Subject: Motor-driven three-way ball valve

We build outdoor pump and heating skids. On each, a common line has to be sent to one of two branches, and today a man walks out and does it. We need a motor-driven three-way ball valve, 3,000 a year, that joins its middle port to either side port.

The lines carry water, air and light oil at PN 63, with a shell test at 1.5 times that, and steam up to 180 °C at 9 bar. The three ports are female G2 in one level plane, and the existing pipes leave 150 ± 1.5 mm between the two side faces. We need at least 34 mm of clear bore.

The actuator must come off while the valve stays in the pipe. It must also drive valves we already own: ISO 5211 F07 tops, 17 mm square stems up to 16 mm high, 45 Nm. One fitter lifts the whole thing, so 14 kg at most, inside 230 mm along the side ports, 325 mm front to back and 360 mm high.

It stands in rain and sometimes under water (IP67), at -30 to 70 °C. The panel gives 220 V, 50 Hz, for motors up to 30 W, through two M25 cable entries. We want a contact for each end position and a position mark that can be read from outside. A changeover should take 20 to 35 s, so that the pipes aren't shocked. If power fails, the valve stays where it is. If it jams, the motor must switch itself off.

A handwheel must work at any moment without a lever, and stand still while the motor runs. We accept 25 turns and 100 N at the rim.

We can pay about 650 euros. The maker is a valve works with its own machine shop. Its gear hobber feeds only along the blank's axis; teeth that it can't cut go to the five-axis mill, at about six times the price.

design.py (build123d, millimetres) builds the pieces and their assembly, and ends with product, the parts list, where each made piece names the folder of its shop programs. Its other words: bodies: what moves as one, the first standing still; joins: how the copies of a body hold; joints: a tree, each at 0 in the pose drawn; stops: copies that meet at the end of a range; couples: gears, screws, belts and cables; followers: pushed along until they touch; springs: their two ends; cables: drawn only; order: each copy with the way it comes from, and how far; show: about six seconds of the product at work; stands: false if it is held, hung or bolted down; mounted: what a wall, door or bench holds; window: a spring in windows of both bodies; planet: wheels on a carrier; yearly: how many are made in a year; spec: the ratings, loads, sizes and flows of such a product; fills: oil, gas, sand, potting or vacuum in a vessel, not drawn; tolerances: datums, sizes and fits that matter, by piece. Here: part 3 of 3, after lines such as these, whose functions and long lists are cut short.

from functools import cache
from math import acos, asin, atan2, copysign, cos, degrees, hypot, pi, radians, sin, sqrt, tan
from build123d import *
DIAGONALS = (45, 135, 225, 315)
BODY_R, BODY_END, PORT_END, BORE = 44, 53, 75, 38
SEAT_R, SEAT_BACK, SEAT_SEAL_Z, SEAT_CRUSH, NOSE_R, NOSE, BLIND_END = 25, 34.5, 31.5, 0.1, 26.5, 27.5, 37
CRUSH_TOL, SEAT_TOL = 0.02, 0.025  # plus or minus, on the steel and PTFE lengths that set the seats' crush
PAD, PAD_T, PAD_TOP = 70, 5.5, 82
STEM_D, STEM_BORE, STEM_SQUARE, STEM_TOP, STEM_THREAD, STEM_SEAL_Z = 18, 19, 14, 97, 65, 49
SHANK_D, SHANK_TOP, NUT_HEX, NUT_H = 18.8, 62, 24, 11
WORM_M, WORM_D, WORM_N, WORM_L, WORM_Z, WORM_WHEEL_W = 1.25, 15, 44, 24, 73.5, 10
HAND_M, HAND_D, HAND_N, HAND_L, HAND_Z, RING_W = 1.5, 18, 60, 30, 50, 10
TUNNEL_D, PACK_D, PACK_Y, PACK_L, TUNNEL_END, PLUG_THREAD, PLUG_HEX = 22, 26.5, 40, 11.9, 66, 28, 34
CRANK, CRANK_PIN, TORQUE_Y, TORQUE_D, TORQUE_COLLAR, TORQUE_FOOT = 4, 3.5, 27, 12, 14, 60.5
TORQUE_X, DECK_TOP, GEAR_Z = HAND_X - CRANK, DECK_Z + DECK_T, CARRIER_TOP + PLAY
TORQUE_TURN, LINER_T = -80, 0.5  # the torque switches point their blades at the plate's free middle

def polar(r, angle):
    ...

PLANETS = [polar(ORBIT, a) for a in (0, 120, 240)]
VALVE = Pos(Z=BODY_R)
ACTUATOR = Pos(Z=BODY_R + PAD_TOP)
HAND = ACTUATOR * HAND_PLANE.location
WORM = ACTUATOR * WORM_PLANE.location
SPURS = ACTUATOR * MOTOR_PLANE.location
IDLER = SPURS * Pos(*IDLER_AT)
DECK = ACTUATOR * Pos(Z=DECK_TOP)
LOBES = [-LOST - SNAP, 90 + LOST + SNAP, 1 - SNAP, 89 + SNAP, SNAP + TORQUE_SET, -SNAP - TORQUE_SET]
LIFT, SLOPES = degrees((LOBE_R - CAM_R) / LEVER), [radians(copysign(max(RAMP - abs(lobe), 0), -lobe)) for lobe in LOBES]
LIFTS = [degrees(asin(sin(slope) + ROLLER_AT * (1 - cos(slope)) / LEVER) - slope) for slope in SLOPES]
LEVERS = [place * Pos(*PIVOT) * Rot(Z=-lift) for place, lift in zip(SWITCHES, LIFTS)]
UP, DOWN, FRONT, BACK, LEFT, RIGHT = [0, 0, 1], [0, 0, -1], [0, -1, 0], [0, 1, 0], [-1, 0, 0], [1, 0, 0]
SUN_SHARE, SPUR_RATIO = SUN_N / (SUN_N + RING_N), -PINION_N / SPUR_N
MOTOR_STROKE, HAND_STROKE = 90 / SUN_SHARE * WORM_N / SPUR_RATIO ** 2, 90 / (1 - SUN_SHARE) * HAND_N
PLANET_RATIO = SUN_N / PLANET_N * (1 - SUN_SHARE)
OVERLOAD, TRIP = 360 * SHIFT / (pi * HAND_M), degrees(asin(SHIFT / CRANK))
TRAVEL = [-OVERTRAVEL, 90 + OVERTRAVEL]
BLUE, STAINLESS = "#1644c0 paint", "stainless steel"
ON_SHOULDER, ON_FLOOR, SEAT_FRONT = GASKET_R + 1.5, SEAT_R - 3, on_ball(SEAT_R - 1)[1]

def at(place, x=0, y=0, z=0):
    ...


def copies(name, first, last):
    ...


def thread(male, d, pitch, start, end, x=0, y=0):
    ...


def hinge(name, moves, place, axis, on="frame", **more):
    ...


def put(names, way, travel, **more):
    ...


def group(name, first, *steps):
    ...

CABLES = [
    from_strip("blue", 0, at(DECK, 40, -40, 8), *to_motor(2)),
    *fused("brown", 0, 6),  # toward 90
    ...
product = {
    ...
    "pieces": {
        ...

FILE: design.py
        **{name: {"bought": size, "finish": "bronze", "material": "phosphor bronze"} for name, size in {
            "Bush": "wrapped plain bush 8 x 10 x 12", "Tail bush": "wrapped plain bush 12 x 14 x 12", "Top bush": "flanged plain bush 8 x 10 x 7.5",
            "Idler bush": "wrapped plain bush 6 x 8 x 10", "Output bush": "flanged plain bush 35 x 39 x 16"}.items()},
        "Stem nut": {"bought": "small hexagon nut JIS B 1181, fine thread 18 x 1.5, thread lock", "finish": STAINLESS, "material": "stainless steel 304",
                     "threads": [thread(False, STEM_D, 1.5, 0, NUT_H)]},
        "Stem seal": {"bought": "ORING 16x2, 90 Shore", "finish": "black rubber", "material": "rubber FKM"},
        "Seat seal": {"bought": "ORING 47.5x1.5", "finish": "black rubber", "material": "rubber FKM"},
        "Bearing inner": {"bought": "BEARING 608"},
        "Bearing outer": {"bought": "BEARING 608"},
        "Torque spring": {"bought": "disc spring pack 25 x 12.2 x 1, 12.7 free, 585 N fitted, with two bronze thrust washers", "material": "spring steel"},
        "Motor": {"bought": "reversible capacitor motor 220 V 25 W 1400 rpm with thermal switch and pinion shaft", "finish": "grey paint", "grams": 1400},
        "Motor shaft": {"bought": "reversible capacitor motor 220 V 25 W 1400 rpm with thermal switch and pinion shaft", "finish": "steel", "grams": 25},
        "Micro switch": {"bought": "roller lever micro switch 250 V 5 A", "finish": "black plastic", "grams": 7},
        "Roller lever": {"bought": "roller lever micro switch 250 V 5 A", "finish": STAINLESS, "grams": 1},
        "Capacitor": {"bought": "motor run capacitor 1.5 uF 450 V", "finish": "black plastic", "grams": 25},
        "Fuse holder": {"bought": "chassis fuse holder with clips for 5 x 20, 250 V 6.3 A", "finish": "black plastic", "grams": 3},
        "Fuse": {"bought": "fuse 5 x 20, T 1 A 250 V", "finish": "white ceramic", "grams": 1},
        "Terminal strip": {"bought": "barrier terminal strip, 7 ways, 300 V 15 A", "finish": "black plastic", "grams": 30},
        "Earth lug": {"bought": "ring terminal for the earth wire, 4.3 hole", "finish": "tin", "material": "copper"},
        "Cable gland": {"bought": "cable gland 25 x 1.5, IP68, with seal", "finish": "nickel", "material": "brass C360", "threads": [thread(True, 25, 1.5, 0, -8)]},
    },
    # The seats' crush, and with it the valve's tightness and torque, is set by the lengths from each pocket's floor to the one opposite
    "tolerances": {
        "Valve body": {"datums": [[BODY_END, 0, -ON_SHOULDER], [0, -BODY_END, -ON_SHOULDER], [0, PAD / 2 - 5, PAD_TOP]],
                       "features": [{"at": face, "place": CRUSH_TOL} for face in ([-BODY_END, 0, -ON_SHOULDER], [0, SEAT_BACK, -ON_FLOOR])]},
        "End cap": {"datums": [[ON_SHOULDER, 0, BODY_END]], "features": [{"at": [ON_FLOOR, 0, SEAT_BACK], "place": CRUSH_TOL}]},
        # The seat's front land is cut with its sphere
        "Seat": {"datums": [[ON_FLOOR, 0, SEAT_BACK]], "features": [{"at": [SEAT_R - 0.75, 0, SEAT_FRONT], "place": SEAT_TOL}]},
    },
    "bodies": {
        "frame": [],
        "output": ["Output carrier-1", "Output seal-1", *copies("Planet pin", 1, 3), "Camshaft-1", "Clip-1", *copies("Cam", 1, 4),
                   *copies("Cam screw", 1, 4), "Dial-1", "Button screw-4", "Square sleeve-1", "Stem-1", "Stem seal-1", "Stem nut-1", "Disc spring-1", "Disc spring-2", "Ball-1"],
        "share": ["Sun washer-1"],
        **{f"share {k}": [f"Planet washer-{k}"] for k in (1, 2, 3)},
        "rotor": ["Motor shaft-1"],
        "idler": ["Idler pinion-1", "Spur wheel-2"],
        "worm": ["Motor worm-1", "Spur wheel-1", "Bearing inner-1", "Bearing nut-1", "Wheel clip-1"],
        "sun": ["Sun-1", "Worm wheel-1", "Bush-4", "Bush-5"],
        "ring": ["Ring wheel-1"],
        "handwheel": ["Hand worm-1", "Handwheel-1", "Wheel pin-1", "Spring nut-1"],
        "shift": ["Shaft seal-1"],
        "torque": ["Torque shaft-1", *copies("Cam", 5, 6), *copies("Cam screw", 5, 6)],
        **{f"planet {k}": [f"Planet-{k}", f"Bush-{k}"] for k in (1, 2, 3)},
        **{f"lever {k}": [f"Roller lever-{k}"] for k in range(1, 7)},
    },
    "joins": [
        *[[a, b, "press"] for a, b in (
            ("Output bush-1", "Base flange-1"), ("Camshaft-1", "Output carrier-1"), ("Bush-4", "Sun-1"), ("Bush-5", "Sun-1"), ("Bush-6", "Gear housing-1"),
            ("Tail bush-1", "Gear housing-1"), ("Top bush-1", "Switch plate-1"), ("Idler bush-1", "Gear housing-1"), ("Bearing inner-1", "Motor worm-1"),
            ("Spur wheel-2", "Idler pinion-1"), ("Wheel pin-1", "Hand worm-1"), ("Wheel pin-1", "Handwheel-1"))],
        *[[f"Planet pin-{k}", "Output carrier-1", "press"] for k in (1, 2, 3)],
        *[[f"Bush-{k}", f"Planet-{k}", "press"] for k in (1, 2, 3)],
        *[[f"Fuse-{k}", f"Fuse holder-{k}", "snap"] for k in (1, 2)],
        ["Nameplate-1", "Top cover-1", "glue"],
    ],
    "joints": [
        hinge("motor", "rotor", SPURS, BACK, range=[angle / 90 * MOTOR_STROKE for angle in TRAVEL]),
        hinge("idler", "idler", IDLER, BACK),
        hinge("worm", "worm", WORM, BACK),
        hinge("sun", "sun", ACTUATOR, DOWN),
        hinge("overload", "shift", HAND, BACK, type="screw", pitch=pi * HAND_M, range=[-OVERLOAD, OVERLOAD]),
        hinge("hand", "handwheel", HAND, BACK, "shift", range=[angle / 90 * HAND_STROKE for angle in TRAVEL]),
        hinge("ring", "ring", ACTUATOR, DOWN),
        # The planetary stage is a differential: the valve turns by the ring's share plus the sun's, one joint each.
        hinge("valve by hand", "share", ACTUATOR, DOWN, range=TRAVEL),
        hinge("valve", "output", ACTUATOR, DOWN, "share", range=TRAVEL),
        *[hinge(f"planet {k} by hand", f"share {k}", ACTUATOR * Pos(x, y), DOWN, "output") for k, (x, y) in enumerate(PLANETS, 1)],
        *[hinge(f"planet {k}", f"planet {k}", ACTUATOR * Pos(x, y), DOWN, f"share {k}") for k, (x, y) in enumerate(PLANETS, 1)],
        hinge("torque", "torque", DECK * Pos(TORQUE_X, TORQUE_Y), UP, range=[-TRIP, TRIP]),
        *[hinge(f"lever {k}", f"lever {k}", place, DOWN, range=[-lift - 0.3, LIFT + 1 - lift]) for k, (place, lift) in enumerate(zip(LEVERS, LIFTS), 1)],
    ],
    "couples": [
        {"follows": "idler", "drive": "motor", "ratio": SPUR_RATIO, "between": ["Spur wheel-2", "Motor shaft-1"]},
        {"follows": "worm", "drive": "idler", "ratio": SPUR_RATIO, "between": ["Spur wheel-1", "Idler pinion-1"]},
        {"follows": "sun", "drive": "worm", "ratio": 1 / WORM_N, "between": ["Worm wheel-1", "Motor worm-1"]},
        {"follows": "ring", "drive": "hand", "ratio": 1 / HAND_N, "between": ["Ring wheel-1", "Hand worm-1"]},
        {"follows": "torque", "drive": "overload", "ratio": TRIP / OVERLOAD, "between": ["Torque shaft-1", "Hand worm-1"]},
        {"follows": "valve", "drive": "sun", "ratio": SUN_SHARE, "between": ["Planet-1", "Sun-1"], "planet": True},
        # The planets mesh with the ring wheel's inner teeth, of their own module; only its outer teeth have the hand worm's
        {"follows": "valve by hand", "drive": "ring", "ratio": 1 - SUN_SHARE, "between": ["Planet-1", "Ring wheel-1"], "planet": True},
        *[{"follows": f"planet {k}{by}", "drive": drive, "ratio": sign * PLANET_RATIO, "between": [f"Planet-{k}", gear], "planet": True}
          for k in (1, 2, 3) for by, drive, sign, gear in (("", "sun", -1, "Sun-1"), (" by hand", "ring", 1, "Ring wheel-1"))],
    ],
    "springs": [{"copy": "Torque spring-1", "from": ["frame", at(HAND, z=PACK_Y + PACK_L)], "to": ["handwheel", at(HAND, z=PACK_Y)], "window": True}],
    "followers": [{"joint": f"lever {k}", "between": [f"Roller lever-{k}", f"Cam-{k}"], "toward": -1} for k in range(1, 7)],
    "stops": [{"joint": joint, "at": angle, "between": ["Output carrier-1", f"Stop screw-{k}"]}
              for joint in ("valve", "valve by hand") for k, angle in enumerate(TRAVEL, 1)],
    "fills": [{"in": "Gear housing-1", "of": "synthetic lithium EP grease NLGI 2, -40 to 120 C", "litres": 0.15}],
    "cables": CABLES,
    "order": [
        {"put": ["Valve body-1"]},
        *[group(f"seat {k}", f"Seat-{k}", put(f"Seat seal-{k}", way, 5)) for k, way in enumerate((FRONT, RIGHT, LEFT), 1)],
        put("Seat-4", FRONT, 100),
        group("stem", "Stem-1", put("Thrust washer-1", UP, 70), put("Stem seal-1", UP, 60)),
        {"put": ["@stem"], "path": [[0, 0, 35.4 - STEM_TOP], [0, -80, 0]]},
        *[put(name, UP, 60) for name in ("Packing-1", "Gland ring-1", "Disc spring-1", "Disc spring-2", "Stem nut-1")],
        put("Ball-1", FRONT, 100),
        *[step for k, way in ((2, RIGHT), (3, LEFT), (1, FRONT)) for step in (
            group(f"cap {k}", f"End cap-{k}", *[put(name, [-v for v in way], 35) for name in (f"@seat {k}", f"Cap gasket-{k}")]),
            put(f"@cap {k}", way, 40))],
        group("base", "Base flange-1", put("Output bush-1, Base seal-1", UP, 25)),
        *[group(f"planet {k}", f"Planet-{k}", put(f"Bush-{k}", UP, 15)) for k in (1, 2, 3)],
        group("sun", "Sun-1", put("Bush-4", DOWN, 15), put("Bush-5", UP, 15), put("Worm wheel-1", UP, 25)),
        group("train", "Output carrier-1", put("Output seal-1", DOWN, 10), put("Camshaft-1", UP, 15), put("Ring wheel-1", UP, 150),
              *[put(f"@planet {k}", UP, 150) for k in (1, 2, 3)], put(copies("Planet washer", 1, 3), UP, 150),
              put(copies("Planet pin", 1, 3), UP, 150), put("@sun", UP, 150),
              put("Sun washer-1", UP, 110), put("Clip-1", LEFT, 50)),
        group("worm", "Motor worm-1", put("Bearing inner-1, Bearing outer-1", FRONT, 20), put("Bearing nut-1", FRONT, 15)),
        group("idler", "Idler pinion-1", put("Spur wheel-2", FRONT, 10)),
        group("hand worm", "Hand worm-1", *[put(name, BACK, 65) for name in ("Torque spring-1", "Spring nut-1", "Shaft seal-1")]),
        group("plug", "Worm plug-1", put("Plug seal-1", FRONT, 15)),
        group("can", "Motor can-1", put("Can seal-1", BACK, 10)),
        group("lid", "Terminal lid-1", put("Lid seal-1", LEFT, 5)),
        group("plate", "Switch plate-1", put("Top bush-1", UP, 10)),
        group("cover", "Top cover-1", put("Cover seal-1", DOWN, 5), put("Window seal-1", UP, 5), put("Window-1", UP, 5), put("Bezel-1", UP, 10),
              put(copies("Bezel screw", 1, 4), UP, 15), put("Nameplate-1", RIGHT, 15)),
        *[group(f"cam {k}", f"Cam-{k}", put(f"Cam screw-{k}", [*polar(1, lobe + 90 + TORQUE_TURN * (k > 4)), 0], 8)) for k, lobe in enumerate(LOBES, 1)],

        group("actuator", "Gear housing-1", put("Bush-6", FRONT, 130), put("Tail bush-1", BACK, 120), put("Idler bush-1", FRONT, 40),
              put("Grommet-1", UP, 15), put("@train", DOWN, 180),
              put("@base", DOWN, 30), put(copies("Spring washer", 9, 12), DOWN, 20), put(copies("Housing screw", 9, 12), DOWN, 25),
              # Each worm is screwed into its wheel's throat
              put("@worm", FRONT, 130, lead=pi * WORM_M, at=at(WORM)), put("Bearing retainer-1", FRONT, 30), put(copies("Button screw", 1, 2), FRONT, 40),
              put("Spur wheel-1", FRONT, 30), {"put": ["Wheel clip-1"], "path": [[-10, 0, 0], [0, -25, 0]]},
              put("@idler", FRONT, 30), put("Motor-1, Motor shaft-1", FRONT, 25), put(copies("Motor bolt", 1, 2), FRONT, 100),
              put("@can", FRONT, 100), put(copies("Spring washer", 1, 4), FRONT, 100), put(copies("Housing screw", 1, 4), FRONT, 120),
              put("@hand worm", BACK, 115, lead=pi * HAND_M, at=at(HAND)), put("@plug", BACK, 50), put("Handwheel-1", BACK, 25), put("Wheel pin-1", RIGHT, 30),
              put(copies("Stop screw", 1, 2), LEFT, 60), put(copies("Stop seal", 1, 2), LEFT, 25), put(copies("Lock nut", 1, 2), LEFT, 25),
              put("Torque shaft-1", UP, 70), put("@plate", UP, 85), put(copies("Plate screw", 1, 4), UP, 30), put("Switch liner-1", UP, 75),
              *[step for k in range(1, 7) for step in (put(f"@cam {k}", UP, 75), put([f"Micro switch-{k}", f"Roller lever-{k}"], UP, 75))],
              put(copies("Switch washer", 1, 4), UP, 40), put([*copies("Long switch screw", 1, 2), *copies("Switch screw", 1, 2)], UP, 60),
              put("Capacitor-1, Dial-1", UP, 40), put(copies("Button screw", 3, 4), UP, 50),
              put(copies("Fuse holder", 1, 2), UP, 20), put(copies("Holder screw", 1, 2), UP, 20), put(copies("Fuse", 1, 2), UP, 20),
              put("Terminal strip-1, Earth washer-1", RIGHT, 40), put("Earth lug-1", RIGHT, 40), put([*copies("Button screw", 5, 6), "Earth screw-1"], RIGHT, 50),
              put(copies("Cable gland", 1, 2), DOWN, 15), put("@lid", RIGHT, 15), put(copies("Spring washer", 5, 8), RIGHT, 15),
              put(copies("Housing screw", 5, 8), RIGHT, 30), put("@cover", UP, 70), put(copies("Housing screw", 13, 16), UP, 80)),
        put("Square sleeve-1", UP, 20),
        put("@actuator", UP, 45),
        *[{"put": [name], "path": [[0, 0, -drop], [*polar(80, a), 0]]}
          for k, a in enumerate(DIAGONALS, 1) for name, drop in ((f"Spring washer-{k + 12}", 1), (f"Mounting screw-{k}", 21))],
    ],
    "show": [{"move": {"motor": MOTOR_STROKE}, "seconds": 3, "steady": True}, {"move": {"motor": 0}, "seconds": 1.5, "steady": True},
             {"move": {"hand": HAND_STROKE / 5}, "seconds": 2, "steady": True}],
    "spec": {
        "size": [203, 292, 320], "grams": 12700, "volts": 220, "watts": 25, "ip": 67, "celsius": [-30, 70],
        "mates": [*[[f"End cap-{k}", "G2"] for k in (1, 2, 3)], ["Valve body-1", "F07 valve top"], ["Base flange-1", "F07 actuator"]],
        "flows": [{"of": "water", "bar": 63, "in": at(VALVE, y=5 - PORT_END), "out": at(VALVE, side * (PORT_END - 5)), "bore": BORE,
                   "open": {"motor": opened}, "shut": {"motor": MOTOR_STROKE - opened}} for side, opened in ((1, 0), (-1, MOTOR_STROKE))],
        "work": [{"drive": "motor", "by": "motor", "out": "valve", "travel": 90, "newtons": 50000, "rated": 170},
                 {"drive": "hand", "by": "hand", "out": "valve by hand", "travel": 90, "newtons": 50000}],
        "loads": [{"in": "Valve body-1", "bar": 63}, {"joint": "valve", "newton_metres": 50}],
    },
    "stands": False,
    "mounted": copies("End cap", 1, 3),  # on the pipes
}
